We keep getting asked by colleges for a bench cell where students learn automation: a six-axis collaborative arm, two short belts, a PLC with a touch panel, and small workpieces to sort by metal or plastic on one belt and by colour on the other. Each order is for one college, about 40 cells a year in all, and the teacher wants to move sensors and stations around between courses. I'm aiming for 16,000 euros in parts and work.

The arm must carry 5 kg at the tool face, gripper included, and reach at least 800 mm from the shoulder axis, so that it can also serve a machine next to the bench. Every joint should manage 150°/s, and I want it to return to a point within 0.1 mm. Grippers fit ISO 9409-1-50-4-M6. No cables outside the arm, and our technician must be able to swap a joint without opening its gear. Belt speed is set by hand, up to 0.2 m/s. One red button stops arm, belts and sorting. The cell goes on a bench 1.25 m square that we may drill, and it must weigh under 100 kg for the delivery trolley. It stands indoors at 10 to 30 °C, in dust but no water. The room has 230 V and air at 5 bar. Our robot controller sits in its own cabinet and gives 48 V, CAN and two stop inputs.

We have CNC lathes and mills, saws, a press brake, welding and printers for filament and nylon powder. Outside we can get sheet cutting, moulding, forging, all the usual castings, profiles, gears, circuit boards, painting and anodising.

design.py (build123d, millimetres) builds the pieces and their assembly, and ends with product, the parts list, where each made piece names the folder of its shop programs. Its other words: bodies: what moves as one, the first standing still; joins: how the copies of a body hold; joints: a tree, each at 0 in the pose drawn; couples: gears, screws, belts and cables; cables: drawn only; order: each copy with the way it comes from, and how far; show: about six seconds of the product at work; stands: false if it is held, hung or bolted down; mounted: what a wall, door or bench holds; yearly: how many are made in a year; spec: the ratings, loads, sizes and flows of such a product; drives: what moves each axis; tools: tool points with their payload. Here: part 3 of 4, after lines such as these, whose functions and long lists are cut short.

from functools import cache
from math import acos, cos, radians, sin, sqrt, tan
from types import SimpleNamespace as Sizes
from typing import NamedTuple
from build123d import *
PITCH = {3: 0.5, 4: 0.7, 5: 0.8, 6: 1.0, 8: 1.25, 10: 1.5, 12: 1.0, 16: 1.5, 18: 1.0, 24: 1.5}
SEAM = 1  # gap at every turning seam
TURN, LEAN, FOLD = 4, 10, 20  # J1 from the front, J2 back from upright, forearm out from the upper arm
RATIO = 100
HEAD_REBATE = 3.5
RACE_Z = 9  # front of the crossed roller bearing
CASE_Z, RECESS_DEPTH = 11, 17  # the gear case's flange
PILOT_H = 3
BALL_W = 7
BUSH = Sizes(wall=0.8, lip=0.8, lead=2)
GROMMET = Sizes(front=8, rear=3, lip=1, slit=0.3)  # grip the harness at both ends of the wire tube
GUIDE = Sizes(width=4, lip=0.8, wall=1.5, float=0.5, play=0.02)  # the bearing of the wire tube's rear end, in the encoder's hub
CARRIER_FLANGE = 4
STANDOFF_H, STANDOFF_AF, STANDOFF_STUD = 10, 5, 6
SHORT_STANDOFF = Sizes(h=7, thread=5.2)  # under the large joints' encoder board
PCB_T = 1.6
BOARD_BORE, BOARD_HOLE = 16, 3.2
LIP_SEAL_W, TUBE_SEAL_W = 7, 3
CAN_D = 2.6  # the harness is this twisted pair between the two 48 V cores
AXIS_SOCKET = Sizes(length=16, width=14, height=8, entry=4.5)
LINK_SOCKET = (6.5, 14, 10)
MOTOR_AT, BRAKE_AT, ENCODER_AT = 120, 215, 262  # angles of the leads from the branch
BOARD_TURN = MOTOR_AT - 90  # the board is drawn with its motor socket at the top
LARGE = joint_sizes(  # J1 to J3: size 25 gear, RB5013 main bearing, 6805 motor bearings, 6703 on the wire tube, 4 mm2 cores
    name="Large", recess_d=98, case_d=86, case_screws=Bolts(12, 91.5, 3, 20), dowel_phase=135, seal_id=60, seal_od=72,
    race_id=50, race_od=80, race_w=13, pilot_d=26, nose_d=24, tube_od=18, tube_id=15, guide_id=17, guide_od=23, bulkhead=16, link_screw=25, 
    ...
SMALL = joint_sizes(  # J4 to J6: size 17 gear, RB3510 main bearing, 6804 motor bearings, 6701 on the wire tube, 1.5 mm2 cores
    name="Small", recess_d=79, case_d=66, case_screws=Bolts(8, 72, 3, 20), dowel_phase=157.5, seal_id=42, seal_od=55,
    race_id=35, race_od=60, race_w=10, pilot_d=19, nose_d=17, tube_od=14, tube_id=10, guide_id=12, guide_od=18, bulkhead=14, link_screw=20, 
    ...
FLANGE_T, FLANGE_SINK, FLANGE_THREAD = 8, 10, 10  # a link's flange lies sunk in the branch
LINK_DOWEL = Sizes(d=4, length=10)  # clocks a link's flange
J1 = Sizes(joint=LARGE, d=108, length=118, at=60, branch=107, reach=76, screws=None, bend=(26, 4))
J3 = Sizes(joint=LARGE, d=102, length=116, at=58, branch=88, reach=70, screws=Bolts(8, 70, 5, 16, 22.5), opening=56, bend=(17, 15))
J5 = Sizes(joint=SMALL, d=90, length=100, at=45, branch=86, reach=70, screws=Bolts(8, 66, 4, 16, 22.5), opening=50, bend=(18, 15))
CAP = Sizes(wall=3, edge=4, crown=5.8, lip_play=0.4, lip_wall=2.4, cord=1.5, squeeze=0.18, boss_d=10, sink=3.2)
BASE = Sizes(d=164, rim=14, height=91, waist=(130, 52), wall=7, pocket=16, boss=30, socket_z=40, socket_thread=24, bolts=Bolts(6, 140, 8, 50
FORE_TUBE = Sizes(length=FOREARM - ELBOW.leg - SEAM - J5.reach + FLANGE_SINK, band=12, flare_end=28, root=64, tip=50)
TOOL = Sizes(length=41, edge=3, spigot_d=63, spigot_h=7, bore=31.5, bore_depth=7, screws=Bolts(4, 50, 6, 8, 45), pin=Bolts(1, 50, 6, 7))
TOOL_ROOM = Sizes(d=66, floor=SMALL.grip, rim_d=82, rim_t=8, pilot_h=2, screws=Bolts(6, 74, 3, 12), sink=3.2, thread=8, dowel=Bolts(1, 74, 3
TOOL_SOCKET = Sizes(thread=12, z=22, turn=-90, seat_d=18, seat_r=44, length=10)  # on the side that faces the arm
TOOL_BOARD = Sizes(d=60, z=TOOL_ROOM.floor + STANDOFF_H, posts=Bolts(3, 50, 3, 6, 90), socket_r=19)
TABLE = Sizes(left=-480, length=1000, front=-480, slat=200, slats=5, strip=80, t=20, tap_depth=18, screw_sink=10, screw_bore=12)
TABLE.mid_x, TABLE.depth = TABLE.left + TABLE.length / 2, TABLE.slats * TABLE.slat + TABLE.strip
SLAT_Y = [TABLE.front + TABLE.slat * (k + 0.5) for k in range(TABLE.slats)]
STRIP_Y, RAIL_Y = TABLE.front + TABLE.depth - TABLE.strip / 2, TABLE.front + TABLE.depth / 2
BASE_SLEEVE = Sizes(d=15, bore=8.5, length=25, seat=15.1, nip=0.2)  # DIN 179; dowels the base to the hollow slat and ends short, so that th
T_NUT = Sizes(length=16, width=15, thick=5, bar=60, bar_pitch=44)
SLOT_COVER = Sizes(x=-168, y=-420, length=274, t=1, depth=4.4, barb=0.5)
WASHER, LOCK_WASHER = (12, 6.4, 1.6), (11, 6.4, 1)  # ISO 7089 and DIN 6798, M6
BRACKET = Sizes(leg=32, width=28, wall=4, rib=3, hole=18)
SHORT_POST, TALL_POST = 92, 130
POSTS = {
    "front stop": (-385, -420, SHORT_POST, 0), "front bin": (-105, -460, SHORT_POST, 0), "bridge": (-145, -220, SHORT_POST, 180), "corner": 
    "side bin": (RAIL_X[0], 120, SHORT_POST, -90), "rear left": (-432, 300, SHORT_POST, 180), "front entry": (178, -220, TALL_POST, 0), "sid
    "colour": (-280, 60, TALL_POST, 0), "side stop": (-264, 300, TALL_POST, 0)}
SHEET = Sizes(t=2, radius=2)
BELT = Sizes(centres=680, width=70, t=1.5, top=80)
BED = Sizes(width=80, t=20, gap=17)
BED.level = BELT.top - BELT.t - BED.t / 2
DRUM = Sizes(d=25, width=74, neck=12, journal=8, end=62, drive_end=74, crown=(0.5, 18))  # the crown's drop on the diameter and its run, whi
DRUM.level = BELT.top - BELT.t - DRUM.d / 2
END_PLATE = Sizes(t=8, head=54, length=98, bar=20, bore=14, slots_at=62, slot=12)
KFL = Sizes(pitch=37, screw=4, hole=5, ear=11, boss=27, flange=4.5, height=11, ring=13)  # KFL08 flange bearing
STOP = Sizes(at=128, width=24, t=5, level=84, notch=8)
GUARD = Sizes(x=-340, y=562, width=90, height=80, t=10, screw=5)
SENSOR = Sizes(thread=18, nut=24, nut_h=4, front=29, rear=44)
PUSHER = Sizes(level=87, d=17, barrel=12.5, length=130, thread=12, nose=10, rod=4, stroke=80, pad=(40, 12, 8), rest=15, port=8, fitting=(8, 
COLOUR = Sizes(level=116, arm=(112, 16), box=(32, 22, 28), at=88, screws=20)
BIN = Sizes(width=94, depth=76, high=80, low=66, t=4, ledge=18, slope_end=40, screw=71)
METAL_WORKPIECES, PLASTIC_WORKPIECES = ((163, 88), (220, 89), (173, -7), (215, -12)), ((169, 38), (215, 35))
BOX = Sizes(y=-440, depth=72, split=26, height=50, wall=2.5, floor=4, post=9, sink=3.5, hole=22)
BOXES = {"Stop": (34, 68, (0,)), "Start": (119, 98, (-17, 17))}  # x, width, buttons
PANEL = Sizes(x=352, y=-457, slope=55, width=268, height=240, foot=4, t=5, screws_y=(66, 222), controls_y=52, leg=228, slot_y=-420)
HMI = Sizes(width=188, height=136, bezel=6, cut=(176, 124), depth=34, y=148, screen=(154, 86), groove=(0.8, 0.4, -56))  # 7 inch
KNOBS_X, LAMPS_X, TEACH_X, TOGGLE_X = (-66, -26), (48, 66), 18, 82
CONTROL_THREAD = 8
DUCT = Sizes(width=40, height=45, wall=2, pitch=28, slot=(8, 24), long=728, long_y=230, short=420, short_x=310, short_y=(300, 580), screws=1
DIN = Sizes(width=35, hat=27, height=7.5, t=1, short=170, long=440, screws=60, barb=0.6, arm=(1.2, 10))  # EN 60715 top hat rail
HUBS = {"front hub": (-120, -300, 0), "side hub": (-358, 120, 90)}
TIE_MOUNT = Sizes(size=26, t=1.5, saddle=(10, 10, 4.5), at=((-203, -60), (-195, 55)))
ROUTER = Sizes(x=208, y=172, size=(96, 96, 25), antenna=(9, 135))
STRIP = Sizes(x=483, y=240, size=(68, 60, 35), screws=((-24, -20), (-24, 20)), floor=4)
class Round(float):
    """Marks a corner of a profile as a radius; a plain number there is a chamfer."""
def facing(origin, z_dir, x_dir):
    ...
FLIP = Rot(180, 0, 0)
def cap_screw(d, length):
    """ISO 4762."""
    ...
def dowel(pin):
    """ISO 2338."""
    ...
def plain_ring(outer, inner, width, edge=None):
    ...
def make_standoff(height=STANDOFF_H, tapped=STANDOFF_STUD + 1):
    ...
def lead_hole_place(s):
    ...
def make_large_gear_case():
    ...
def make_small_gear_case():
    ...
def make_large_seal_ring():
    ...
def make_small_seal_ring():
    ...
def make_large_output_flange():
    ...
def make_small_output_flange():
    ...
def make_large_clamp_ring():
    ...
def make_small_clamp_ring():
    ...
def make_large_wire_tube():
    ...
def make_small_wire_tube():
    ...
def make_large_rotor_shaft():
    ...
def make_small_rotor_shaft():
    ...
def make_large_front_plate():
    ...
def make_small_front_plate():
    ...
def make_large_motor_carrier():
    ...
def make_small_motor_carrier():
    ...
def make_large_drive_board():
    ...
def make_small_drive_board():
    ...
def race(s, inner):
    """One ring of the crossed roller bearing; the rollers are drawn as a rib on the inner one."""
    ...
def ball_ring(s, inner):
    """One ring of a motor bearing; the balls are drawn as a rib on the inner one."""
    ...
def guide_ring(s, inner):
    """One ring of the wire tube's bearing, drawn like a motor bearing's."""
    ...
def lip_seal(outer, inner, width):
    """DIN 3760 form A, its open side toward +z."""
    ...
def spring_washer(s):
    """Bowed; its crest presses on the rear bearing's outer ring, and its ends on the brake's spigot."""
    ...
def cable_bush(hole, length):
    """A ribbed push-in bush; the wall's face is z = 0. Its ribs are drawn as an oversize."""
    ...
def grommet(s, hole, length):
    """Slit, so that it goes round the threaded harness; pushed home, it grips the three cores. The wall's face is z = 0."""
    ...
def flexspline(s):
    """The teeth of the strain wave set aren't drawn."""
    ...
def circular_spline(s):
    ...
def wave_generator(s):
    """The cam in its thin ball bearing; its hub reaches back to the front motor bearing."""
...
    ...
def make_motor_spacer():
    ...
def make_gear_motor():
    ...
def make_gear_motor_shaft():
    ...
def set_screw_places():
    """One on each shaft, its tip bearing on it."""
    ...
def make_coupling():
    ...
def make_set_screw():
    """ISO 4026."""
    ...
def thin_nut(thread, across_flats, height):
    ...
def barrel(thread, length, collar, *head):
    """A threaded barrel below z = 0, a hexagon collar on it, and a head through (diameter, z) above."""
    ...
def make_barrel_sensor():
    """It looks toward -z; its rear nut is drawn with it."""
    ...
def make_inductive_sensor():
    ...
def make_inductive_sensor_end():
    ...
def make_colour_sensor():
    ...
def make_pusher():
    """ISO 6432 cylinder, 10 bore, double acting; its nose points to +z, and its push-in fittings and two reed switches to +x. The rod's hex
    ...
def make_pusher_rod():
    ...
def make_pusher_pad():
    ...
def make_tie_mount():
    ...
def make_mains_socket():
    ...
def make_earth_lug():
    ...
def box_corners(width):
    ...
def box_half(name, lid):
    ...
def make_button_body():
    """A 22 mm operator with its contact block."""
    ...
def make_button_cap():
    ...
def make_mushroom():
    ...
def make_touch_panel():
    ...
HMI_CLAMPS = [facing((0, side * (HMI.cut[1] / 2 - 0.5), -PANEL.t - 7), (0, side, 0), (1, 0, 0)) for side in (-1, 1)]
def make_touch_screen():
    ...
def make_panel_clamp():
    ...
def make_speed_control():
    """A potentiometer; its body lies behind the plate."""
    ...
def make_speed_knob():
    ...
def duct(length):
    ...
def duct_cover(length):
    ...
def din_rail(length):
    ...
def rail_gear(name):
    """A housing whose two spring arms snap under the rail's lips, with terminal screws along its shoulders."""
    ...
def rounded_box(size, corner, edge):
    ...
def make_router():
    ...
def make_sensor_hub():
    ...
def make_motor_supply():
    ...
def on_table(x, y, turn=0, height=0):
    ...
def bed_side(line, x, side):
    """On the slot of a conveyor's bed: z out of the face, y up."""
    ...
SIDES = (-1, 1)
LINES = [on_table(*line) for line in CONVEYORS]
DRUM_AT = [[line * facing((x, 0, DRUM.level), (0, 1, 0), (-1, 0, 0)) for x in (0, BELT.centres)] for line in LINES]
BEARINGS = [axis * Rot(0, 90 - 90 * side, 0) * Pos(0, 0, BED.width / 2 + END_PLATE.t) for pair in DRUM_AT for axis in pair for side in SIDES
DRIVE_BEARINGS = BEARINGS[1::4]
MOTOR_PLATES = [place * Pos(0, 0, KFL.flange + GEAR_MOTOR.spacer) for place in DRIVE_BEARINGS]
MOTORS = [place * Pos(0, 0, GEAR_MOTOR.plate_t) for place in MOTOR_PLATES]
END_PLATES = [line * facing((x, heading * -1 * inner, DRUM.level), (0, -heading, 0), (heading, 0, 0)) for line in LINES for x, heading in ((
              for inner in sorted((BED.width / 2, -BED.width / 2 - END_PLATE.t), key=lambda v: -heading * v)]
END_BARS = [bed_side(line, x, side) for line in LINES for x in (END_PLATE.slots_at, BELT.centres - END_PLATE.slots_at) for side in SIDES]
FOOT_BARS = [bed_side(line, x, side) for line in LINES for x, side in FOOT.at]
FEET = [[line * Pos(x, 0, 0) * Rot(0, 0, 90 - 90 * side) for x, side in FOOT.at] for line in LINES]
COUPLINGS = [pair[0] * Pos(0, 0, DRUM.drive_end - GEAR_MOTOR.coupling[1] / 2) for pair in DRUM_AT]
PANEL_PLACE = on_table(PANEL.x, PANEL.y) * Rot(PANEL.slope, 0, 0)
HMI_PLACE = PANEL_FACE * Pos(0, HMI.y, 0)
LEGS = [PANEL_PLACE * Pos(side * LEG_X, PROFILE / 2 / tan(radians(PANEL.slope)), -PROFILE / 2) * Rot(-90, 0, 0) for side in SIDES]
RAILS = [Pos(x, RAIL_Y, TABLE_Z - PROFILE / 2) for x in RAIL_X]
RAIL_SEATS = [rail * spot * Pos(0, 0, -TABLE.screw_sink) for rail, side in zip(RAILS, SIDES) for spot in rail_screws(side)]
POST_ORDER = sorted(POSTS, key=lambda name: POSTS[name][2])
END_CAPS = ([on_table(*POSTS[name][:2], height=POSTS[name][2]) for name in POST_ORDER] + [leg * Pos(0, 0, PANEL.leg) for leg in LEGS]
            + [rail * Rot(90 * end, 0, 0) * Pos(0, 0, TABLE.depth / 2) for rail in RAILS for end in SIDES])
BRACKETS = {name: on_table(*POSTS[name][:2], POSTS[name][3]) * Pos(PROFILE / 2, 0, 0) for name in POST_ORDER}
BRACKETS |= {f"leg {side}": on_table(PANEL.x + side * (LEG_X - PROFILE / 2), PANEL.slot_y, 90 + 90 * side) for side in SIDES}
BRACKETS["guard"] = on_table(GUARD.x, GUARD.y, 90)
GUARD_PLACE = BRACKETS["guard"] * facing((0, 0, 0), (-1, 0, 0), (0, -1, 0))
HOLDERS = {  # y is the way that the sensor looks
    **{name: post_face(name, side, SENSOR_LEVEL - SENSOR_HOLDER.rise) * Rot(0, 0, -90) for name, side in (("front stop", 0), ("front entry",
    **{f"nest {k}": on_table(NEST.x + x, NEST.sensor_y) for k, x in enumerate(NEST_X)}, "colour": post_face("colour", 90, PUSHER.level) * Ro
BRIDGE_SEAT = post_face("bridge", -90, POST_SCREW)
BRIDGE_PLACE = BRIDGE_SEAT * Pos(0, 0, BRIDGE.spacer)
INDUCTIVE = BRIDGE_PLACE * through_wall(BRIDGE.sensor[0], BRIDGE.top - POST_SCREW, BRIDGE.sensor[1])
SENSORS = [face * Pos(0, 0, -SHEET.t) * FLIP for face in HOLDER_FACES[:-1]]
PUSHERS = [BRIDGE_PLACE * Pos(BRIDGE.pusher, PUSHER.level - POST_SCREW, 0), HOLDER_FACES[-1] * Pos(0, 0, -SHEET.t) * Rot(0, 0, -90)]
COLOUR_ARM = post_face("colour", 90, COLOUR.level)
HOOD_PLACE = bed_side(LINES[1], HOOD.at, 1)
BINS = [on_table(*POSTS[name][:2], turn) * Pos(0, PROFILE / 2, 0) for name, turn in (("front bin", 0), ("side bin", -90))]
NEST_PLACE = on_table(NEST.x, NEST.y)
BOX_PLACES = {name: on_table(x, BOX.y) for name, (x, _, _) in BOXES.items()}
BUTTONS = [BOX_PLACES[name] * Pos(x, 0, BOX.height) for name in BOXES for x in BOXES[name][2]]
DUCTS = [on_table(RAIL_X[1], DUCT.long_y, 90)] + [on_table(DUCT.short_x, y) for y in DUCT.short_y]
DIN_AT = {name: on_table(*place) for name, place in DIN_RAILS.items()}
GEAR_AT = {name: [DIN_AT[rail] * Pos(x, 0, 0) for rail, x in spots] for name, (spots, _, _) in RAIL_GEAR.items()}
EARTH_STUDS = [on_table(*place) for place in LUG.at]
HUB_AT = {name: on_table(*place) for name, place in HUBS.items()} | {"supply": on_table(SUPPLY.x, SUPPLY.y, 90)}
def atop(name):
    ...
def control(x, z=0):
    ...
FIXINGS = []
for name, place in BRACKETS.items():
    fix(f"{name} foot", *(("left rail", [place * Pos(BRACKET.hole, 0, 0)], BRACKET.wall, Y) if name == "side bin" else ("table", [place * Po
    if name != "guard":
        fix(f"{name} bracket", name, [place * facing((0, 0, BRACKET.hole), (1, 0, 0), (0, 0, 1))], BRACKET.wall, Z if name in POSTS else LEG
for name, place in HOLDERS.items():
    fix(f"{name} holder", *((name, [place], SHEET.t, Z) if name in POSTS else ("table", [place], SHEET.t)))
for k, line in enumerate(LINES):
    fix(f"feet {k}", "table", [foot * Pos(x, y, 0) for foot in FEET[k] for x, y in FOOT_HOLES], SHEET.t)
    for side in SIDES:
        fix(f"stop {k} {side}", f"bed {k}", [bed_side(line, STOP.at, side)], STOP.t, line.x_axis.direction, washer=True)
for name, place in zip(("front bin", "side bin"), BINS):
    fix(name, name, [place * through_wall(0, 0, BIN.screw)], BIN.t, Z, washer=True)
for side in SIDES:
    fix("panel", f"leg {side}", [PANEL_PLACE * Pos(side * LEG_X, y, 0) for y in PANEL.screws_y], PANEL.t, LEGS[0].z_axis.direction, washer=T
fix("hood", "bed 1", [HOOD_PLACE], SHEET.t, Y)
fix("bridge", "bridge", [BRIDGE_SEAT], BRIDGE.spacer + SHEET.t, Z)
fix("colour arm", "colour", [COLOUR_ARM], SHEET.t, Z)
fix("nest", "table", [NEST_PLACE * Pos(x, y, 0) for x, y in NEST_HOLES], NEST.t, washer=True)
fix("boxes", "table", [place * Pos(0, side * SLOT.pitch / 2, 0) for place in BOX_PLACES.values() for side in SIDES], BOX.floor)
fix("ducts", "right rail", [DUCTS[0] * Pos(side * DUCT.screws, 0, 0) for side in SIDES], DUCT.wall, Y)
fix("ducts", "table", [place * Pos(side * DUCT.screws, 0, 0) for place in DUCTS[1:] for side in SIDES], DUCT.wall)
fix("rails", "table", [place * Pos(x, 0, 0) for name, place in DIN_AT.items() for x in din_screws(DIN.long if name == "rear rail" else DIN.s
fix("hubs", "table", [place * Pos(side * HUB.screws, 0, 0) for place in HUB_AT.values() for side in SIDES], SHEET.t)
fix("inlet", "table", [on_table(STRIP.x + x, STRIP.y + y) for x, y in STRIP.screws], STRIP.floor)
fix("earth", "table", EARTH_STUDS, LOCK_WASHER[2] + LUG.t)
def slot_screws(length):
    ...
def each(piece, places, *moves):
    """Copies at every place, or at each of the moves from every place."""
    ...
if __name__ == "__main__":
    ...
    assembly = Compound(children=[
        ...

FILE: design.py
        *[FORE_PLACE * spot * cap_screw(4, 16) for spot in J5.screws.at(FORE_TUBE.length - FLANGE_T, from_below=True)],  # Forearm screw
        *each(dowel(LINK_DOWEL), [UPPER_PLACE * spot for spot in UPPER_DOWELS] + [FORE_PLACE * FORE_DOWEL], Pos(0, 0, -LINK_DOWEL.length / 2)),  # Link dowel
        TOOL_PLACE * make_tool_end(),  # Tool end-1
        TOOL_PLACE * TOOL_SOCKET_PLACE * panel_socket(TOOL_SOCKET.thread, TOOL_SOCKET.length, 14, 8, pins=8),  # Tool socket-1
        TOOL_PLACE * make_tool_flange(),  # Tool flange-1
        *each(cap_screw(3, TOOL_ROOM.screws.length), [TOOL_PLACE], *TOOL_ROOM.screws.at(TOOL.length - TOOL_ROOM.sink)),  # Tool flange screw
        TOOL_BOARD_PLACE * make_tool_board(),  # Tool board-1
        *each(make_standoff(), [TOOL_PLACE], *TOOL_BOARD.posts.at(TOOL_ROOM.floor)),  # Tool standoff
        *each(cap_screw(3, TOOL_BOARD.posts.length), [TOOL_BOARD_PLACE], *TOOL_BOARD.posts.at(PCB_T)),  # Tool board screw
        TOOL_LEAD_PLACE * side_socket(7, 11, 4.3),  # Tool lead socket-1
        CASE[1] * make_shoulder_plug(),  # Shoulder plug-1
        CASE[6] * make_wrist_plug(),  # Wrist plug-1
        *in_all(make_shoulder_cap(), lambda s: up(0), (1, 2)),  # Shoulder cap
        CASE[3] * make_j3_cap(),  # J3 cap-1
        *in_all(make_wrist_cap(), lambda s: up(0), (5, 6)),  # Wrist cap

        *in_all(cap_o_ring(J1), lambda s: up(cap_groove(J1)[1]), (1, 2)),  # Shoulder O-ring
        *in_all(cap_o_ring(J3), lambda s: up(cap_groove(J3)[1]), (3,)),  # J3 O-ring
        *in_all(cap_o_ring(J5), lambda s: up(cap_groove(J5)[1]), (5, 6)),  # Wrist O-ring
        *on(CASE, LARGE, make_large_gear_case()),  # Large gear case
        *on(CASE, LARGE, make_large_seal_ring()),  # Large seal ring
        *on(CASE, LARGE, cap_screw(3, LARGE.case_screws.length), LARGE.case_screws.at(HEAD_REBATE, from_below=True)),  # Large case screw
        *on(CASE, LARGE, lip_seal(LARGE.seal_od, LARGE.seal_id, LIP_SEAL_W), up(RACE_Z - LIP_SEAL_W)),  # Large output seal
        *on(CASE, LARGE, race(LARGE, inner=False)),  # Large outer race
        *on(OUT, LARGE, race(LARGE, inner=True)),  # Large inner race
        *on(OUT, LARGE, make_large_output_flange()),  # Large output flange
        *on(OUT, LARGE, dowel(LARGE.dowel), LARGE.dowel.at(-SEAM - LARGE.dowel.length / 2)),  # Large dowel
        *on(OUT, LARGE, make_large_clamp_ring()),  # Large clamp ring
        *on(OUT, LARGE, make_large_wire_tube()),  # Large wire tube
        *on(OUT, LARGE, flexspline(LARGE)),  # Large flexspline
        *on(OUT, LARGE, cap_screw(LARGE.out_screws.d, LARGE.out_screws.length), LARGE.out_screws.at(LARGE.cup_z + LARGE.boss_t)),  # Large output screw
        *on(OUT, LARGE, cap_screw(LARGE.link_screws.d, LARGE.link_screws.length), LARGE.link_screws.at(-SEAM - LARGE.grip, from_below=True)),  # Large link screw
        *on(CASE, LARGE, circular_spline(LARGE)),  # Large circular spline
        *on(CASE, LARGE, wave_generator(LARGE)),  # Large wave generator
        *on(CASE, LARGE, lip_seal(LARGE.ball_id, LARGE.tube_od, TUBE_SEAL_W), [Pos(0, 0, LARGE.shaft_z) * FLIP]),  # Large tube seal
        *on(CASE, LARGE, make_large_front_plate()),  # Large front plate
        *on(CASE, LARGE, cap_screw(LARGE.ring_screws.d, LARGE.ring_screws.length), LARGE.ring_screws.at(LARGE.plate_end - LARGE.ring_sink)),  # Large ring screw
        *on(CASE, LARGE, make_large_rotor_shaft()),  # Large rotor shaft
        *on(CASE, LARGE, rotor(LARGE)),  # Large rotor
        *on(CASE, LARGE, stator(LARGE)),  # Large stator
        *on(CASE, LARGE, ball_ring(LARGE, inner=True), up(LARGE.ball_z) + up(LARGE.floor_z)),  # Large bearing inner ring
        *on(CASE, LARGE, ball_ring(LARGE, inner=False), up(LARGE.ball_z) + up(LARGE.floor_z)),  # Large bearing outer ring
        *on(CASE, LARGE, make_large_motor_carrier()),  # Large motor carrier
        *on(CASE, LARGE, spring_washer(LARGE), up(LARGE.floor_z + BALL_W)),  # Large spring washer
        *on(CASE, LARGE, cable_bush(LARGE.lead_hole, BUSH.lead), [lead_hole_place(LARGE)]),  # Large lead bush
        *on(OUT, LARGE, grommet(LARGE, LARGE.tube_id, GROMMET.front), [Pos(0, 0, -SEAM - PILOT_H) * FLIP]),  # Large harness bush
        *on(CASE, LARGE, grommet(LARGE, BOARD_BORE, GROMMET.rear), up(LARGE.board_z + PCB_T)),  # Large board grommet
        *on(CASE, LARGE, brake(LARGE)),  # Large brake
        *on(CASE, LARGE, brake_disc(LARGE)),  # Large brake disc
        *on(CASE, LARGE, motor_encoder_ring(LARGE)),  # Large motor encoder ring
        *on(CASE, LARGE, encoder_board(LARGE), up(LARGE.encoder_z)),  # Large encoder board
        *on(OUT, LARGE, guide_ring(LARGE, inner=True), up(LARGE.guide_z)),  # Large guide inner ring
        *on(CASE, LARGE, guide_ring(LARGE, inner=False), up(LARGE.guide_z)),  # Large guide outer ring
        *on(OUT, LARGE, output_encoder_ring(LARGE)),  # Large output encoder ring
        *on(CASE, LARGE, make_large_drive_board(), [Pos(0, 0, LARGE.board_z) * Rot(0, 0, BOARD_TURN)]),  # Large drive board
        *on(CASE, SMALL, make_small_gear_case()),  # Small gear case
        *on(CASE, SMALL, make_small_seal_ring()),  # Small seal ring
        *on(CASE, SMALL, cap_screw(3, SMALL.case_screws.length), SMALL.case_screws.at(HEAD_REBATE, from_below=True)),  # Small case screw
        *on(CASE, SMALL, lip_seal(SMALL.seal_od, SMALL.seal_id, LIP_SEAL_W), up(RACE_Z - LIP_SEAL_W)),  # Small output seal
        *on(CASE, SMALL, race(SMALL, inner=False)),  # Small outer race
        *on(OUT, SMALL, race(SMALL, inner=True)),  # Small inner race
        *on(OUT, SMALL, make_small_output_flange()),  # Small output flange
        *on(OUT, SMALL, dowel(SMALL.dowel), SMALL.dowel.at(-SEAM - SMALL.dowel.length / 2)),  # Small dowel
        *on(OUT, SMALL, make_small_clamp_ring()),  # Small clamp ring
        *on(OUT, SMALL, make_small_wire_tube()),  # Small wire tube
        *on(OUT, SMALL, flexspline(SMALL)),  # Small flexspline
        *on(OUT, SMALL, cap_screw(SMALL.out_screws.d, SMALL.out_screws.length), SMALL.out_screws.at(SMALL.cup_z + SMALL.boss_t)),  # Small output screw
        *on(OUT, SMALL, cap_screw(SMALL.link_screws.d, SMALL.link_screws.length), SMALL.link_screws.at(-SEAM - SMALL.grip, from_below=True)),  # Small link screw
        *on(CASE, SMALL, circular_spline(SMALL)),  # Small circular spline
        *on(CASE, SMALL, wave_generator(SMALL)),  # Small wave generator
        *on(CASE, SMALL, lip_seal(SMALL.ball_id, SMALL.tube_od, TUBE_SEAL_W), [Pos(0, 0, SMALL.shaft_z) * FLIP]),  # Small tube seal
        *on(CASE, SMALL, make_small_front_plate()),  # Small front plate
        *on(CASE, SMALL, cap_screw(SMALL.ring_screws.d, SMALL.ring_screws.length), SMALL.ring_screws.at(SMALL.plate_end - SMALL.ring_sink)),  # Small ring screw
        *on(CASE, SMALL, make_small_rotor_shaft()),  # Small rotor shaft
        *on(CASE, SMALL, rotor(SMALL)),  # Small rotor
        *on(CASE, SMALL, stator(SMALL)),  # Small stator
        *on(CASE, SMALL, ball_ring(SMALL, inner=True), up(SMALL.ball_z) + up(SMALL.floor_z)),  # Small bearing inner ring
        *on(CASE, SMALL, ball_ring(SMALL, inner=False), up(SMALL.ball_z) + up(SMALL.floor_z)),  # Small bearing outer ring
        *on(CASE, SMALL, make_small_motor_carrier()),  # Small motor carrier
        *on(CASE, SMALL, spring_washer(SMALL), up(SMALL.floor_z + BALL_W)),  # Small spring washer
        *on(CASE, SMALL, cable_bush(SMALL.lead_hole, BUSH.lead), [lead_hole_place(SMALL)]),  # Small lead bush
        *on(OUT, SMALL, grommet(SMALL, SMALL.tube_id, GROMMET.front), [Pos(0, 0, -SEAM - PILOT_H) * FLIP]),  # Small harness bush
        *on(CASE, SMALL, grommet(SMALL, BOARD_BORE, GROMMET.rear), up(SMALL.board_z + PCB_T)),  # Small board grommet
        *on(CASE, SMALL, brake(SMALL)),  # Small brake
        *on(CASE, SMALL, brake_disc(SMALL)),  # Small brake disc
        *on(CASE, SMALL, motor_encoder_ring(SMALL)),  # Small motor encoder ring
        *on(CASE, SMALL, encoder_board(SMALL), up(SMALL.encoder_z)),  # Small encoder board
        *on(OUT, SMALL, guide_ring(SMALL, inner=True), up(SMALL.guide_z)),  # Small guide inner ring
        *on(CASE, SMALL, guide_ring(SMALL, inner=False), up(SMALL.guide_z)),  # Small guide outer ring
        *on(OUT, SMALL, output_encoder_ring(SMALL)),  # Small output encoder ring
        *on(CASE, SMALL, make_small_drive_board(), [Pos(0, 0, SMALL.board_z) * Rot(0, 0, BOARD_TURN)]),  # Small drive board
        *in_all(cap_screw(3, 12), lambda s: s.keep_screws.at(HEAD_REBATE, from_below=True)),  # Seal ring screw
        *each(dowel(LARGE.case_dowels), [CASE[k] * spot for k in AXES for spot in SIZE[k].case_dowels.at(RECESS_DEPTH)] + [TOOL_PLACE * TOOL_ROOM.dowel.at(TOOL_SEAT)[0]], Pos(0, 0, -LARGE.case_dowels.length / 2)),  # Case dowel
        *in_all(cap_screw(3, 10), lambda s: s.carrier_screws.at(s.plate_end + CARRIER_FLANGE)),  # Carrier screw
        *in_all(cap_screw(3, 25), lambda s: s.brake_screws.at(s.brake_end)),  # Brake screw
        *on(CASE, LARGE, make_standoff(SHORT_STANDOFF.h, SHORT_STANDOFF.thread), LARGE.standoffs.at(LARGE.brake_end)),  # Short standoff
        *in_all(make_standoff(), lambda s: (s.standoffs.at(s.brake_end) if s is SMALL else []) + s.standoffs.at(s.encoder_z + PCB_T)),  # Standoff
        *in_all(make_standoff(), lambda s: s.standoffs.at(s.board_z + PCB_T), HOUSING),  # Cap standoff
        *in_all(cap_screw(3, 8), lambda s: s.standoffs.at(s.top_z + CAP.crown - CAP.sink), HOUSING),  # Cap screw
        *in_all(cap_screw(3, 6), lambda s: s.standoffs.at(s.board_z + PCB_T), (4,)),  # Board screw
        *in_all(side_socket(AXIS_SOCKET.length, AXIS_SOCKET.width, AXIS_SOCKET.height), lambda s: [Pos(s.axis_socket_x, 0, s.board_z + PCB_T)]),  # Axis socket
        *each(plug_and_socket(*LINK_SOCKET), [CASE[k] * under_board(SIZE[k], 0)[0] for k in AXES] + [TOOL_BOARD_PLACE * FLIP]),  # Link socket
        *in_all(plug_and_socket(5.5, 12, 10), lambda s: under_board(s, MOTOR_AT)),  # Motor socket
        *in_all(plug_and_socket(4.5, 6, 6), lambda s: under_board(s, BRAKE_AT)),  # Brake socket
        *in_all(plug_and_socket(4.5, 11, 6), lambda s: under_board(s, ENCODER_AT)),  # Encoder socket
        *each(make_slat(), [on_table(TABLE.mid_x, y) for y in SLAT_Y[:2] + SLAT_Y[3:]]),  # Slat
        on_table(TABLE.mid_x, SLAT_Y[2]) * make_arm_slat(),  # Arm slat-1
        on_table(TABLE.mid_x, STRIP_Y) * make_rear_strip(),  # Rear strip-1
        RAILS[0] * make_left_rail(),  # Left rail-1
        RAILS[1] * make_right_rail(),  # Right rail-1
        *each(plain_ring(*LOCK_WASHER), RAIL_SEATS),  # Bonding washer
        *each(cap_screw(6, 45), RAIL_SEATS, Pos(0, 0, LOCK_WASHER[2])),  # Rail screw
        Location() * make_backing_plate(),  # Backing plate-1
        *each(make_short_post(), [on_table(*POSTS[name][:2]) for name in POST_ORDER if POSTS[name][2] == SHORT_POST]),  # Short post
        *each(make_tall_post(), [on_table(*POSTS[name][:2]) for name in POST_ORDER if POSTS[name][2] == TALL_POST]),  # Tall post
        *each(make_end_cap(), END_CAPS),  # End cap
        *each(make_corner_bracket(), BRACKETS.values()),  # Corner bracket
        *each(slot_nut(T_NUT.length, [0]), [f.place for f in FIXINGS]),  # T-nut
        on_table(SLOT_COVER.x, SLOT_COVER.y) * make_slot_cover(),  # Slot cover-1
        *slot_screws(8),  # Slot screw 8
        *slot_screws(10),  # Slot screw 10
        *slot_screws(12),  # Slot screw 12
        *slot_screws(14),  # Slot screw 14
        *slot_screws(18),  # Slot screw 18
        *slot_screws(20),  # Slot screw 20
        *each(plain_ring(*WASHER), [f.place * Pos(0, 0, f.grip - WASHER[2]) for f in FIXINGS if f.washer]),  # Slot washer
        *each(plain_ring(*LOCK_WASHER), EARTH_STUDS),  # Earth lock washer
        *each(make_earth_lug(), EARTH_STUDS, Pos(0, 0, LOCK_WASHER[2])),  # Earth lug
        *each(make_conveyor_bed(), LINES, Pos(BELT.centres / 2, 0, BED.level)),  # Conveyor bed
        *each(make_belt(), LINES, Pos(BELT.centres / 2, 0, DRUM.level)),  # Belt
        *each(make_drive_drum(), [pair[0] for pair in DRUM_AT]),  # Drive drum
        *each(make_idler_drum(), [pair[1] for pair in DRUM_AT]),  # Idler drum
        *each(make_bearing_plate(), END_PLATES),  # Bearing plate
        *each(make_flange_bearing(), BEARINGS),  # Flange bearing
        *each(make_flange_bearing_ring(), BEARINGS),  # Flange bearing ring
        *each(cap_screw(KFL.screw, 12), [place for k, place in enumerate(BEARINGS) if k % 4 != 1], *(Pos(0, y, KFL.flange) for y in KFL_HOLES)),  # Bearing screw
        *each(slot_nut(T_NUT.bar, BAR_HOLES), END_BARS + FOOT_BARS),  # Nut bar
        *each(plain_ring(*WASHER), END_BARS, *(Pos(x, 0, END_PLATE.t) for x in BAR_HOLES)),  # Tension washer
        *each(cap_screw(6, 16), END_BARS, *(Pos(x, 0, END_PLATE.t + WASHER[2]) for x in BAR_HOLES)),  # Tension screw
        *each(cap_screw(6, 10), FOOT_BARS, *(Pos(x, 0, SHEET.t) for x in BAR_HOLES)),  # Foot screw
        *each(make_conveyor_foot(), FEET[0] + FEET[1]),  # Conveyor foot
        *each(make_motor_spacer(), DRIVE_BEARINGS, *(Pos(0, y, KFL.flange) for y in KFL_HOLES)),  # Motor spacer
        *each(make_motor_plate(), MOTOR_PLATES),  # Motor plate
        *each(cap_screw(KFL.screw, 10), MOTORS, *(Pos(0, y, 0) for y in KFL_HOLES)),  # Spacer screw
        *each(make_gear_motor(), MOTORS),  # Gear motor
        *each(make_gear_motor_shaft(), MOTORS),  # Gear motor shaft
        *each(cap_screw(3, 8), MOTOR_PLATES, *(Pos(x, 0, 0) * FLIP for x in MOTOR_HOLES)),  # Gear motor screw
        *each(make_coupling(), COUPLINGS),  # Coupling
        *each(make_set_screw(), COUPLINGS, *set_screw_places()),  # Set screw
        *each(make_stop_cheek(), [bed_side(line, STOP.at, side) for line in LINES for side in SIDES]),  # Stop cheek
        *each(make_stop_bar(), LINES, Pos(STOP.at, 0, STOP.level)),  # Stop bar
        HOOD_PLACE * Pos(0, 0, SHEET.t) * Rot(0, 180, 0) * make_belt_hood(),  # Belt hood-1
        GUARD_PLACE * make_end_guard(),  # End guard-1
        GUARD_PLACE * Pos(0, BRACKET.hole, -BRACKET.wall) * FLIP * cap_screw(GUARD.screw, 14),  # Guard screw-1
        *each(make_sensor_holder(), list(HOLDERS.values())[:4]),  # Sensor holder
        *each(make_nest_holder(), list(HOLDERS.values())[4:6]),  # Nest holder
        HOLDERS["colour"] * make_pusher_holder(),  # Pusher holder-1
        *each(make_barrel_sensor(), SENSORS),  # Barrel sensor
        *each(thin_nut(SENSOR.thread, SENSOR.nut, SENSOR.nut_h), SENSORS + [INDUCTIVE], Pos(0, 0, -SHEET.t - SENSOR.nut_h)),  # Sensor nut
        BRIDGE_SEAT * make_bridge_spacer(),  # Bridge spacer-1
        BRIDGE_PLACE * make_sensor_bridge(),  # Sensor bridge-1
        INDUCTIVE * make_inductive_sensor(),  # Inductive sensor-1
        INDUCTIVE * make_inductive_sensor_end(),  # Inductive sensor end-1
        COLOUR_ARM * make_colour_arm(),  # Colour arm-1
        COLOUR_ARM * Pos(COLOUR.at, 0, SHEET.t) * make_colour_sensor(),  # Colour sensor-1
        *each(cap_screw(3, 8), [COLOUR_ARM], *(Pos(x, 0, 0) * FLIP for x in COLOUR_HOLES)),  # Colour sensor screw
        *each(make_pusher(), PUSHERS),  # Pusher
        *each(make_pusher_rod(), PUSHERS),  # Pusher rod
        *each(make_pusher_pad(), PUSHERS, Pos(0, 0, PUSHER.rest)),  # Pusher pad
        *each(thin_nut(PUSHER.thread, 17, 5), PUSHERS, Pos(0, 0, SHEET.t)),  # Pusher nut
        *each(make_bin_back(), BINS, Pos(0, BIN.t, 0) * Rot(90, 0, 0)),  # Bin back
        *each(make_bin_side(), BINS, *(facing((x, 0, 0), (1, 0, 0), (0, 1, 0)) for x in (-BIN.width / 2, BIN.width / 2 - BIN.t))),  # Bin side
        *each(make_bin_front(), BINS, Pos(0, BIN.depth, 0) * Rot(90, 0, 0)),  # Bin front
        *each(make_bin_floor(), BINS),  # Bin floor
        NEST_PLACE * make_nest_plate(),  # Nest plate-1
        *each(make_workpiece(), [on_table(x, y) for x, y in PLASTIC_WORKPIECES] + [BINS[0] * Pos(BIN.width / 5, BIN.depth * 0.6, BIN.t)]),  # Workpiece
        *each(make_metal_workpiece(), [on_table(x, y) for x, y in METAL_WORKPIECES]),  # Metal workpiece
        *each(make_tie_mount(), [on_table(x, y) for x, y in TIE_MOUNT.at]),  # Tie mount
        BOX_PLACES["Stop"] * box_half("Stop", lid=False),  # Stop box-1
        BOX_PLACES["Stop"] * box_half("Stop", lid=True),  # Stop box lid-1
        BOX_PLACES["Start"] * box_half("Start", lid=False),  # Start box-1
        BOX_PLACES["Start"] * box_half("Start", lid=True),  # Start box lid-1
        *each(cap_screw(3, 30), [BOX_PLACES[name] * Pos(x, y, BOX.height - BOX.sink) for name in BOXES for x, y in box_corners(BOXES[name][1])]),  # Lid screw
        BUTTONS[0] * make_button_body(),  # Mushroom body-1
        BUTTONS[0] * make_mushroom(),  # Mushroom-1
        *each(make_button_body(), BUTTONS[1:]),  # Button body
        BUTTONS[1] * make_button_cap(),  # Red button-1
        BUTTONS[2] * make_button_cap(),  # Green button-1
        *each(thin_nut(BOX.hole, 27, 5), BUTTONS, Pos(0, 0, -8)),  # Button nut
        *each(make_panel_leg(), LEGS),  # Panel leg
        PANEL_PLACE * make_panel_plate(),  # Panel plate-1
        HMI_PLACE * make_touch_panel(),  # Touch panel-1
        HMI_PLACE * Pos(0, 0, HMI.bezel - 2) * make_touch_screen(),  # Touch screen-1
        *each(make_panel_clamp(), [HMI_PLACE], *HMI_CLAMPS),  # Panel clamp
        *each(cap_screw(4, 12), [HMI_PLACE], *(spot * Pos(0, 0, 6) for spot in HMI_CLAMPS)),  # Clamp screw
        *each(make_speed_control(), [control(x, -PANEL.t) * FLIP for x in KNOBS_X]),  # Speed control
        *each(make_speed_knob(), [control(x, 0.5) for x in KNOBS_X]),  # Speed knob
        control(TEACH_X) * barrel(CONTROL_THREAD, 16, 10, (7, 2), (7, 7, Round(2))),  # Teach button-1
        *each(barrel(CONTROL_THREAD, 16, 10, (11, 0.5), (11, 14, Round(4))), [control(x) for x in LAMPS_X]),  # Lamp
        control(TOGGLE_X) * barrel(CONTROL_THREAD, 16, 10, (6, 2), (6, 5), (2.5, 5), (3.5, 16, Round(1))),  # Power switch-1
        *each(thin_nut(CONTROL_THREAD, 11, 2.5), [control(x, 0 if x in KNOBS_X else -PANEL.t - 2.5) for x in CONTROLS_X]),  # Control nut
        DUCTS[0] * duct(DUCT.long),  # Long duct-1
        DUCTS[0] * duct_cover(DUCT.long),  # Long duct cover-1
        *each(duct(DUCT.short), DUCTS[1:]),  # Cross duct
        *each(duct_cover(DUCT.short), DUCTS[1:]),  # Cross duct cover
        *each(din_rail(DIN.short), [DIN_AT["front rail"], DIN_AT["side rail"], DIN_AT["panel rail"]]),  # Short DIN rail
        DIN_AT["rear rail"] * din_rail(DIN.long),  # Long DIN rail-1
        *each(rail_gear("Relay socket"), GEAR_AT["Relay socket"]),  # Relay socket
        *each(rounded_box((21, 28, 30), 1.5, 1), atop("Relay socket")),  # Relay
        *each(rail_gear("Terminal row"), GEAR_AT["Terminal row"]),  # Terminal row
        *each(rail_gear("Rail socket"), GEAR_AT["Rail socket"]),  # Rail socket
        *each(rounded_box((46, 44, 26), 4, 3), atop("Rail socket")),  # Adapter
        *each(rail_gear("PLC"), GEAR_AT["PLC"]),  # PLC
        *each(rail_gear("Valve block"), GEAR_AT["Valve block"]),  # Valve block
        *each(rail_gear("Breaker"), GEAR_AT["Breaker"]),  # Breaker
        *each(rail_gear("Rail supply"), GEAR_AT["Rail supply"]),  # Rail supply
        *each(rounded_box((30, 106, 3), 1, 1), atop("Rail supply")),  # Rail supply front
        *each(rail_gear("Terminal strip"), GEAR_AT["Terminal strip"]),  # Terminal strip
        *each(rail_gear("Earth terminal"), GEAR_AT["Earth terminal"]),  # Earth terminal
        *each(rail_gear("Panel terminals"), GEAR_AT["Panel terminals"]),  # Panel terminals
        *each(rail_gear("Safety relay"), GEAR_AT["Safety relay"]),  # Safety relay
        *each(rail_gear("Belt controller"), GEAR_AT["Belt controller"]),  # Belt controller
        *each(rail_gear("Breakout board"), GEAR_AT["Breakout board"]),  # Breakout board
        *each(rounded_box((60, 18, 42), 7, 6), atop("Breakout board"), Pos(0, -10, 0)),  # D-sub plug
        *each(make_sensor_hub(), [HUB_AT[name] for name in HUBS]),  # Sensor hub
        HUB_AT["supply"] * make_motor_supply(),  # Motor supply-1
        on_table(ROUTER.x, ROUTER.y) * make_router(),  # Router-1

        on_table(STRIP.x, STRIP.y) * make_mains_socket(),  # Mains socket-1
        on_table(STRIP.x + 8, STRIP.y, height=STRIP.size[2]) * rounded_box((36, 36, 38), 10, 7),  # Mains plug-1
    ])

# ================================================================ the arm: pieces, bodies, joints, harness and order
RED, BLACK, ALLOY, STEEL = "#9c0c26 paint", "#141414 plastic", "aluminium", "blackened steel"
pieces, joins, cables = {}, [], []


def made(name, material, finish, threads=(), **more):
    pieces[name] = {"folder": name.lower().replace(" ", "_"), "material": material, "finish": finish, **more, **({"threads": list(threads)} if threads else {})}


def bought(name, what, finish=None, material=None, grams=None, threads=(), **more):
    given = {"finish": finish, "material": material, "grams": grams, "threads": list(threads)}
    pieces[name] = {"bought": what, **{key: value for key, value in given.items() if value}, **more}


def point(frame, x=0, y=0, z=0):
    return [round(v, 3) for v in (frame * Pos(x, y, z)).position]


def way(frame, x=0, y=0, z=1):
    return [round(v, 6) for v in ((frame * Pos(x, y, z)).position - frame.position).normalized()]


def thread(d, place, depth, male=False):
    return {"male": male, "d": d, "pitch": PITCH[d], "from": point(place), "to": point(place, z=-depth)}


def copies(name, count, index=0):
    """The index-th run of count copies."""
    return [f"{name}-{index * count + n + 1}" for n in range(count)]


def of(k, name, count=1):
    """The copies of a large or small piece in joint k."""
    return copies(f"{SIZE[k].name} {name}", count, (k - 1) % 3)


def put(what, frame=Location(), travel=40, toward=(0, 0, 1)):
    return {"put": what, "from": way(frame, *toward), "travel": travel}


def cable(d, finish, *runs):
    cables.append({"d": d, "finish": finish, "through": [stop for run in runs for stop in run]})


def run(body, frame, *stops):
    """Points of a cable on one body: (x, y, z, and its direction there)."""
    return [[body, point(frame, *stop[:3]), way(frame, *stop[3:])] for stop in stops]


made("Base", "aluminium A356", "#141414 paint")
for name in ("J1 housing", "J2 housing", "J3 housing", "J5 housing", "J6 housing", "Upper arm", "Elbow", "Forearm"):
    made(name, "aluminium A356", RED)
for name in ("Shoulder cap", "J3 cap", "Wrist cap", "Elbow cover"):
    made(name, "PA12", BLACK)
for name in ("Shoulder plug", "Wrist plug"):
    made(name, "PA12", RED)
for name in ("Tool end", "Tool flange"):
    made(name, "aluminium 6061-T6", "#141414 anodised aluminium")
made("Tool board", "FR4", "#0c5a2a plastic")
for name, h in (("Shoulder", J1), ("J3", J3), ("Wrist", J5)):
    bought(f"{name} O-ring", f"ORING {cap_groove(h)[0]:.1f}x{CAP.cord}")
# The arm's screws are grade 12.9 and go in with thread locker, which also keeps the grease in; the base bolts are 8.8, at 20 N m. The caps' O-rings go in greased.
for name, size in {"Base bolt": "M8x50", "Upper arm screw": "M5x16", "Forearm screw": "M4x16", "Cover screw": "M3x10", "Carrier screw": "M3x10", "Brake screw": "M3x25", "Cap screw": "M3x8", "Board screw": "M3x6",
                   "Seal ring screw": "M3x12", "Tool flange screw": "M3x12", "Tool board screw": "M3x6"}.items():
    bought(name, f"ISO4762 {size}")
for name in ("Standoff", "Cap standoff", "Tool standoff"):
    bought(name, "hex standoff M3 x 10, male and female", "brass", "brass C360", 2, [thread(3, Location(), STANDOFF_STUD, male=True), thread(3, Pos(0, 0, STANDOFF_H), STANDOFF_STUD + 1)])
bought("Short standoff", f"hex standoff M3 x {SHORT_STANDOFF.h}, male and female", "brass", "brass C360", 1.4,
       [thread(3, Location(), STANDOFF_STUD, male=True), thread(3, Pos(0, 0, SHORT_STANDOFF.h), SHORT_STANDOFF.thread)])
bought("Link dowel", f"ISO2338 {LINK_DOWEL.d}x{LINK_DOWEL.length}")
bought("Case dowel", f"ISO2338 {LARGE.case_dowels.d}x{LARGE.case_dowels.length}")
bought("Base sleeve", f"drill bush DIN 179 A, {BASE_SLEEVE.bore} x {BASE_SLEEVE.d} x {BASE_SLEEVE.length}", "steel", "case-hardening steel 16MnCr5")
bought("Base socket", "round panel connector M24, 2 x 40 A, 80 A peak, and 2 signal pins, keyed", "nickel", "zinc", 45, [thread(BASE.socket_thread, Location(), 10, male=True)])
bought("Tool socket", "round panel connector M12, 8 pins of 2 A, keyed, with lead", "nickel", "zinc", 10, [thread(TOOL_SOCKET.thread, Location(), TOOL_SOCKET.length, male=True)])
# Harness and motor leads come crimped and tested; their contacts, 4 across, are threaded one by one, then click into the plug, and a release tool frees them again.
bought("Axis socket", "side-entry board socket with latching crimp plug, 2 x 40 A, 80 A peak, and 2 signal contacts", BLACK, "PA6", 5)
bought("Link socket", "upright board socket with latching crimp plug, 2 x 40 A, 80 A peak, and 2 signal contacts", BLACK, "PA6", 5)
bought("Motor socket", "three-pole board socket with latching crimp plug, 20 A", BLACK, "PA6", 3)
bought("Tool lead socket", "JST GH 6-way side-entry board socket with plug", "white plastic", "PA6", 1)
bought("Brake socket", "JST PH 2-way board socket with plug", "white plastic", "PA6", 1)
bought("Encoder socket", "JST GH 6-way board socket with plug", "white plastic", "PA6", 1)
for s, gear, motor, holding, ball, guide, grams in (
        (LARGE, "size 25, high torque: 87 N m rated, 140 mean, 204 peak, 369 momentary",
         f"530 W, 1.7 N m continuous at 11 A, 4.6 N m peak, bore {LARGE.stator_id}, stack {LARGE.stack}, class F", 2.0, 6805, 6703,
         dict(outer=150, inner=120, cup=110, ring=190, cam=120, stator=720, rotor=245, brake=330, disc=35)),
        (SMALL, "size 17, high torque: 31 N m rated, 51 mean, 70 peak, 143 momentary", "160 W, 0.5 N m at 3.5 A, 1.5 N m peak", 0.5, 6804, 6701,
         dict(outer=75, inner=55, cup=35, ring=70, cam=45, stator=160, rotor=30, brake=170, disc=20))):
    n = s.name
    for name in ("gear case", "seal ring", "front plate", "motor carrier"):
        made(f"{n} {name}", "aluminium 6061-T6", ALLOY)
    made(f"{n} wire tube", "stainless steel 304", "stainless steel")
    bought(f"{n} spring washer", f"bearing preload washer for a {s.ball_od} mm seat, 60 N", STEEL, "spring steel", flexible=True)
    bought(f"{n} lead bush", f"push-in cable bush for a {s.lead_hole} mm hole", BLACK, "PA6")
    for name, hole in (("harness bush", s.tube_id), ("board grommet", BOARD_BORE)):
        bought(f"{n} {name}", f"slit three-hole strain relief insert for a {hole} mm hole", "black rubber", "rubber NBR")
    for name in ("output flange", "clamp ring", "rotor shaft"):
        made(f"{n} {name}", "steel C45", STEEL)
    made(f"{n} drive board", "FR4", "#0c5a2a plastic")
    for name, bolts in (("case", s.case_screws), ("output", s.out_screws), ("link", s.link_screws), ("ring", s.ring_screws)):
        bought(f"{n} {name} screw", f"ISO4762 M{bolts.d}x{bolts.length}")
    bought(f"{n} dowel", f"ISO2338 {s.dowel.d}x{s.dowel.length}")
    bought(f"{n} output seal", f"lip seal {s.seal_id} x {s.seal_od} x {LIP_SEAL_W} NBR", "black rubber", "rubber NBR", 12)
    bought(f"{n} tube seal", f"lip seal {s.tube_od} x {s.ball_id} x {TUBE_SEAL_W} NBR", "black rubber", "rubber NBR", 1)
    for name in ("outer", "inner"):
        bought(f"{n} {name} race", f"crossed roller bearing RB{s.race_id}{s.race_w}, {s.race_id} x {s.race_od} x {s.race_w}", "steel", "bearing steel 100Cr6", grams[name])
        bought(f"{n} bearing {name} ring", f"ball bearing {ball}-2RS, sealed on both sides, {s.ball_id} x {s.ball_od} x {BALL_W}", "steel", "bearing steel 100Cr6")
        bought(f"{n} guide {name} ring", f"ball bearing {guide}-ZZ, {s.guide_id} x {s.guide_od} x {GUIDE.width}", "steel", "bearing steel 100Cr6")
    for name, part in (("flexspline", "cup"), ("circular spline", "ring"), ("wave generator", "cam")):
        bought(f"{n} {name}", f"strain wave reducer set, {RATIO}:1, hollow, {gear}", "steel", "alloy steel 42CrMo4", grams[part])
    for name, finish in (("stator", "copper"), ("rotor", "nickel")):
        bought(f"{n} {name}", f"frameless servo motor {s.stator_od} mm, 48 V, 3000 rpm, {motor}", finish, "electrical steel M270-35A", grams[name])
    what = f"spring-applied holding brake 24 V 6 W, {holding} N m"
    bought(f"{n} brake", what, "zinc steel", "mild steel S235", grams["brake"], [thread(3, spot, STANDOFF_STUD + 2) for spot in s.standoffs.at(s.brake_end)])
    bought(f"{n} brake disc", what, "#5a4632 plastic", "mild steel S235", grams["disc"])
    what = f"dual absolute magnetic encoder 5 V, 19 bit, with bearing hub, for {s.code_seat} and {s.guide_id} mm shafts"
    bought(f"{n} encoder board", what, "#123c7a plastic", "FR4", 12)
    for name in ("motor", "output"):
        bought(f"{n} {name} encoder ring", what, "dark grey steel", "stainless steel 430", 15)

LINKS = ["table", "shoulder", "upper arm", "elbow", "forearm", "wrist", "tool"]
CASE_BODY = {k: LINKS[k if k <= 2 else k - 1] for k in AXES}
OUT_BODY = {k: LINKS[k - 1 if k <= 2 else k] for k in AXES}
SHELL = {1: "J1 housing-1", 2: "J2 housing-1", 3: "J3 housing-1", 4: "Elbow-1", 5: "J5 housing-1", 6: "J6 housing-1"}
CAPS = {1: ("Shoulder", 1), 2: ("Shoulder", 2), 3: ("J3", 1), 5: ("Wrist", 1), 6: ("Wrist", 2)}
RANGE = {1: [-180 - TURN, 180 - TURN], 2: [-90 - LEAN, 90 - LEAN], 3: [0, 310], 4: [-180, 180], 5: [-180, 180], 6: [-360, 360]}
UNFOLDED = {k: {"after": {"J3": 180 - FOLD}} for k in (1, 2, 4, 5)}
SOCKETS = ("Axis socket", "Link socket", "Motor socket", "Brake socket", "Encoder socket")
bodies = {name: [] for name in LINKS}
bodies["upper arm"] += ["Upper arm-1", *copies("Upper arm screw", 16), *copies("Link dowel", 2)]
bodies["elbow"] += ["Elbow cover-1", *copies("Cover screw", 4), *copies("Board screw", 3)]
bodies["forearm"] += ["Forearm-1", *copies("Forearm screw", 8), "Link dowel-3"]
joins += [[f"Link dowel-{n + 1}", link, "press"] for n, link in enumerate(("Upper arm-1", "Upper arm-1", "Forearm-1"))]
bodies["shoulder"] += ["Shoulder plug-1"]
bodies["wrist"] += ["Wrist plug-1"]
bodies["tool"] += ["Tool end-1", "Tool socket-1", "Tool flange-1", *copies("Tool flange screw", TOOL_ROOM.screws.count), "Case dowel-13", "Tool board-1", *copies("Tool standoff", 3), *copies("Tool board screw", 3), "Tool lead socket-1", "Link socket-7"]
joins += [["Shoulder plug-1", SHELL[1], "glue"], ["Wrist plug-1", SHELL[6], "glue"], ["Elbow cover-1", SHELL[4], "glue"]]  # with silicone sealant, which is cut for service
joins += [["Case dowel-13", "Tool end-1", "press"], ["Tool lead socket-1", "Tool board-1", "solder"], ["Link socket-7", "Tool board-1", "solder"]]
joints, couples, drives = [], [], []


def board_posts(k):
    """Three standoffs under the encoder board, then three under the drive board."""
    if SIZE[k] is LARGE:
        return copies("Short standoff", 3, k - 1) + copies("Standoff", 3, k - 1)
    before = sum(1 if SIZE[j] is LARGE else 2 for j in range(1, k))
    return copies("Standoff", 3, before) + copies("Standoff", 3, before + 1)


def cap_parts(k):
    (name, n), index = CAPS[k], list(CAPS).index(k)
    return f"{name} cap-{n}", f"{name} O-ring-{n}", copies("Cap standoff", 3, index), copies("Cap screw", 3, index)


for k in AXES:
    s, one = SIZE[k], lambda name: of(k, name)[0]
    inner, outer = of(k, "bearing inner ring", 2), of(k, "bearing outer ring", 2)
    bodies[CASE_BODY[k]] += [SHELL[k], *map(one, ("gear case", "seal ring", "output seal", "outer race", "circular spline", "front plate", "stator", "motor carrier", "spring washer", "lead bush", "brake", "encoder board", "drive board")),
                             one("guide outer ring"), one("board grommet"), *copies("Seal ring screw", 4, k - 1), *copies("Case dowel", 2, k - 1),
                             *of(k, "case screw", s.case_screws.count), *of(k, "ring screw", s.ring_screws.count), *outer, *copies("Carrier screw", 4, k - 1), *copies("Brake screw", 3, k - 1),
                             *board_posts(k), *(f"{name}-{k}" for name in SOCKETS)]
    if k in CAPS:
        lid, cord, posts, screws = cap_parts(k)
        bodies[CASE_BODY[k]] += [lid, cord, *posts, *screws]
    bodies[OUT_BODY[k]] += [*map(one, ("inner race", "output flange", "dowel", "clamp ring", "wire tube", "harness bush", "flexspline", "guide inner ring", "output encoder ring")),
                            *of(k, "output screw", s.out_screws.count), *of(k, "link screw", s.link_screws.count)]
    bodies[f"J{k} rotor"] = [*map(one, ("rotor shaft", "rotor", "wave generator", "tube seal", "brake disc", "motor encoder ring")), *inner]
    # Glue is retaining compound; on the two code rings it is the grade that lets them be pulled off. The stator is shrunk into the bare carrier at 150 deg C.
    # The gear's grease is shut in by the output seal, the tube seal, the sealed front bearing, and flange sealant on seal ring, rigid ring and front plate.
    joins += [[one(a), one(b), how] for a, b, how in (
        ("output seal", "seal ring", "press"), ("dowel", "output flange", "press"), ("wire tube", "output flange", "glue"), ("output encoder ring", "wire tube", "glue"),
        ("rotor", "rotor shaft", "glue"), ("wave generator", "rotor shaft", "glue"), ("motor encoder ring", "rotor shaft", "glue"),
        ("tube seal", "wave generator", "press"), ("stator", "motor carrier", "press"), ("lead bush", "motor carrier", "press"), ("harness bush", "output flange", "press"),
        ("board grommet", "drive board", "press"), ("guide outer ring", "encoder board", "glue"), ("guide inner ring", "wire tube", "glue"))]
    joins += [[pin, SHELL[k], "press"] for pin in copies("Case dowel", 2, k - 1)]
    joins += [[race_ring, one("rotor shaft"), "press"] for race_ring in inner] + [[outer[0], one("front plate"), "glue"]]  # the rear bearing floats on its spring
    joins += [[f"{name}-{k}", one("drive board"), "solder"] for name in SOCKETS]
    axis = {"type": "hinge", "at": point(CASE[k], z=RACE_Z), "axis": way(CASE[k])}
    joints += [{"name": f"J{k}", "on": LINKS[k - 1], "moves": LINKS[k], **axis, "range": RANGE[k], **UNFOLDED.get(k, {})}, {"name": f"J{k} rotor", "on": CASE_BODY[k], "moves": f"J{k} rotor", **axis}]
    couples.append({"follows": f"J{k} rotor", "drive": f"J{k}", "ratio": RATIO if k <= 2 else -RATIO, "between": [one("wave generator"), one("flexspline")], "unit": True})
    rated, peak = (130, 200) if s is LARGE else (38, 54)  # the motor through the gear at 77%; the drives limit the peak, and neither it nor the brake passes the gear's
    drives.append({"joint": f"J{k}", "by": [one("stator"), one("rotor")], "rated": rated, "peak": peak, "speed": 180, "brake": True})


def along(body, frame, *stops):
    """Stops of the harness, whose three cores lie side by side along the frame's y."""
    return [(*stop, Vector(way(frame, 0, 1, 0))) for stop in run(body, frame, *stops)]


def harness(s, *runs):
    """Plus, the CAN pair and minus."""
    for side, d, colour in ((1, s.core_d, "#c02020"), (0, CAN_D, "#e0c020"), (-1, s.core_d, "#202020")):
        stops, last = [], None
        for body, place, heading, across in (stop for part in runs for stop in part):
            last = across if last is None or across.dot(last) > 0 else -across
            stops.append([body, [round(v, 3) for v in Vector(place) + last * side * s.core_pitch], heading])
        cable(d, f"{colour} rubber", stops)


def backward(stops):
    return [(body, place, [-v for v in heading], across) for body, place, heading, across in reversed(stops)]


def through_axis(k):
    """From the grommet in the output's pilot along the wire tube, where it twists with 3 mm of slack, through the board's grommet and over to the socket."""
    s = SIZE[k]
    top, r = s.board_z + PCB_T, s.core_bend
    dip = acos((r + AXIS_SOCKET.entry) / (2 * r))
    return along(OUT_BODY[k], OUT[k], (0, 0, -SEAM - PILOT_H, 0, 0, 1), (0, 0, 20, 0, 0, 1)) + along(
        CASE_BODY[k], CASE[k], (0, 0, top, 0, 0, 1), (r, 0, top + r, 1, 0, 0), (r + r * sin(dip), 0, top + r * cos(dip), cos(dip), 0, -sin(dip)), (s.axis_socket_x, 0, top + AXIS_SOCKET.entry, 1, 0, 0))


def past_motor(k):
    """From the socket under the board, down beside the motor and out into the branch."""
    s, h = SIZE[k], HOUSING[k]
    radius, level = h.bend[0], h.at + h.bend[1]
    return along(CASE_BODY[k], CASE[k], (s.socket_r, 0, s.board_z - 10, 0, 0, -1), (s.socket_r, 0, level + radius, 0, 0, -1), (s.socket_r + radius, 0, level, 1, 0, 0))


J4_LEAD, J4_BEND = SMALL.board_z - 10, 11
harness(LARGE, along("table", BASE_PLACE * base_socket_place() * Rot(0, 0, 90), (0, 0, -10, 0, 0, -1)), along("table", BASE_PLACE * Rot(0, 0, 90), (22, 0, 28, -1, 0, 0), (0, 0, 50, 0, 0, 1)), through_axis(1))
harness(LARGE, past_motor(1), through_axis(2))
harness(LARGE, past_motor(2), backward(past_motor(3)))
harness(LARGE, along("elbow", CASE[4], (SMALL.socket_r, 0, J4_LEAD, 0, 0, -1), (SMALL.socket_r + J4_BEND, 0, J4_LEAD - J4_BEND, 1, 0, 0)), through_axis(3))
harness(SMALL, past_motor(5), along("forearm", FORE_PLACE, (0, 0, 40, 0, 0, -1)), through_axis(4))
harness(SMALL, past_motor(6), through_axis(5))
harness(SMALL, along("tool", TOOL_PLACE, (0, 0, TOOL_ROOM.floor, 0, 0, -1)), through_axis(6))
cable(2, "#e0e0e0 rubber", run("tool", TOOL_LEAD_PLACE, (0, 0, 2, -1, 0, 0)), run("tool", TOOL_PLACE * TOOL_SOCKET_PLACE, (1, 0, -TOOL_SOCKET.length, 0, 0, 1)))
for k in AXES:
    s, body = SIZE[k], CASE_BODY[k]
    lead_z, pitch = s.stack_end + 1.5, s.lead_d + 0.1
    for y, colour in ((-pitch, "#d06010"), (0, "#202020"), (pitch, "#2040a0")):
        cable(s.lead_d, f"{colour} rubber", run(body, CASE[k] * Rot(0, 0, MOTOR_AT), (s.socket_r - 10, y, lead_z, 1, 0, 0), (s.socket_r, y, lead_z + 10, 0, 0, 1), (s.socket_r, y, s.board_z - 10, 0, 0, 1)))
    for y, colour in ((-1, "#c02020"), (1, "#202020")):
        cable(1.2, f"{colour} rubber", run(body, CASE[k] * Rot(0, 0, BRAKE_AT), (s.socket_r - 5.5, y, s.brake_end - 4, 1, 0, 0), (s.socket_r, y, s.brake_end + 1.5, 0, 0, 1), (s.socket_r, y, s.board_z - 6, 0, 0, 1)))
    cable(1.5, "#e0e0e0 rubber", run(body, CASE[k] * Rot(0, 0, ENCODER_AT), (s.socket_r - 5, 0, s.board_z - 11, 1, 0, 0), (s.socket_r, 0, s.board_z - 6, 0, 0, 1)))

FRONT = (0, 0, -1)


def module(k):
    """Main bearing, gear, motor, brake and encoders are built, greased, calibrated and run in on the bench, as one unit that passes the housing's neck."""
    f, s, deep = CASE[k], SIZE[k], 150
    inner, outer, posts = of(k, "bearing inner ring", 2), of(k, "bearing outer ring", 2), board_posts(k)
    return {"group": f"J{k} module", "steps": [
        {"put": of(k, "gear case")}, put(of(k, "outer race") + of(k, "inner race"), f, 30, FRONT), put(of(k, "seal ring"), f, 15, FRONT), put(copies("Seal ring screw", 4, k - 1), f, 30, FRONT),
        {"group": f"J{k} output", "steps": [{"put": of(k, "output flange")}, put(of(k, "dowel"), f, 15, FRONT), put(of(k, "wire tube"), f, 30)]},
        put([f"@J{k} output"], f, 160, FRONT), put(of(k, "output seal"), f, 25, FRONT),
        put(of(k, "clamp ring"), f, deep), put(of(k, "flexspline"), f, deep), put(of(k, "output screw", s.out_screws.count), f, deep), put(of(k, "circular spline"), f, deep),
        {"group": f"J{k} rotor", "steps": [{"put": of(k, "rotor shaft")}, put(of(k, "rotor"), f, 75), put([inner[0], outer[0]], f, 25, FRONT), put(of(k, "front plate"), f, 25, FRONT),
                                           put(of(k, "wave generator"), f, 20, FRONT), put(of(k, "tube seal"), f, 15, FRONT)]},
        put([f"@J{k} rotor"], f, deep), put(of(k, "ring screw", s.ring_screws.count), f, deep),
        {"group": f"J{k} stator", "steps": [{"put": of(k, "motor carrier")}, put(of(k, "stator"), f, 50, FRONT), put(of(k, "lead bush"), f * lead_hole_place(s), 15)]},
        put([f"@J{k} stator"], f, 120), put(copies("Carrier screw", 4, k - 1), f, 120), put([inner[1], outer[1]], f, 60), put(of(k, "spring washer"), f, 60),
        put(of(k, "brake") + of(k, "brake disc"), f, 90), put(copies("Brake screw", 3, k - 1), f, 90), put(of(k, "motor encoder ring"), f, 60), put(posts[:3], f, 70),
        put(of(k, "encoder board"), f, 60), put(of(k, "guide inner ring") + of(k, "guide outer ring"), f, 30), put(of(k, "output encoder ring"), f, 60), put(posts[3:], f, 60)]}


def shell(k):
    return {"group": f"J{k} housing", "steps": [{"put": [SHELL[k]]}, put(copies("Case dowel", 2, k - 1), CASE[k], 30, FRONT)]}


def joint_steps(k):
    """The module goes into its housing from the front; board, harness and cap follow."""
    f, s = CASE[k], SIZE[k]
    steps = [module(k), put([f"@J{k} module"], f, 170, FRONT), put(of(k, "case screw", s.case_screws.count), f, 30, FRONT),
             {"group": f"J{k} board", "steps": [{"put": of(k, "drive board")}, put([f"{name}-{k}" for name in SOCKETS[1:]], f, 15, FRONT), put([f"Axis socket-{k}"], f, 15)]},
             put([f"@J{k} board"], f, 60), put(of(k, "harness bush"), f, 20, FRONT), put(of(k, "board grommet"), f, 60)]
    if k not in CAPS:
        return steps + [put(copies("Board screw", 3), f, 60), put(["Elbow cover-1"], f * COVER_PLANE, 70), put(copies("Cover screw", 4), f * COVER_PLANE, 60)]
    lid, cord, posts, screws = cap_parts(k)
    return steps + [put(posts, f, 20), {"group": f"J{k} cap", "steps": [{"put": [lid]}, put([cord], f, 10, FRONT)]}, put([f"@J{k} cap"], f, 65), put(screws, f, 15)]


def link_steps(k, link, travel):
    """The next link, still empty, is screwed to the output from inside: through the base's foot, a port, the elbow's opening, the tool end's mouth, or with a 250 long bit the forearm's tube."""
    return [put([link], CASE[k], 30, FRONT), put(of(k, "link screw", SIZE[k].link_screws.count), CASE[k], travel, FRONT)]


def seat_screws(names, frame, bolts, side, out=120):
    """Each screw comes in beside the tube and is then driven along it."""
    return [{"put": [name], "path": [[70 * v for v in way(frame, z=side)], [out * v for v in way(frame * spot, 1, 0, 0)]]} for name, spot in zip(names, bolts.at(0))]
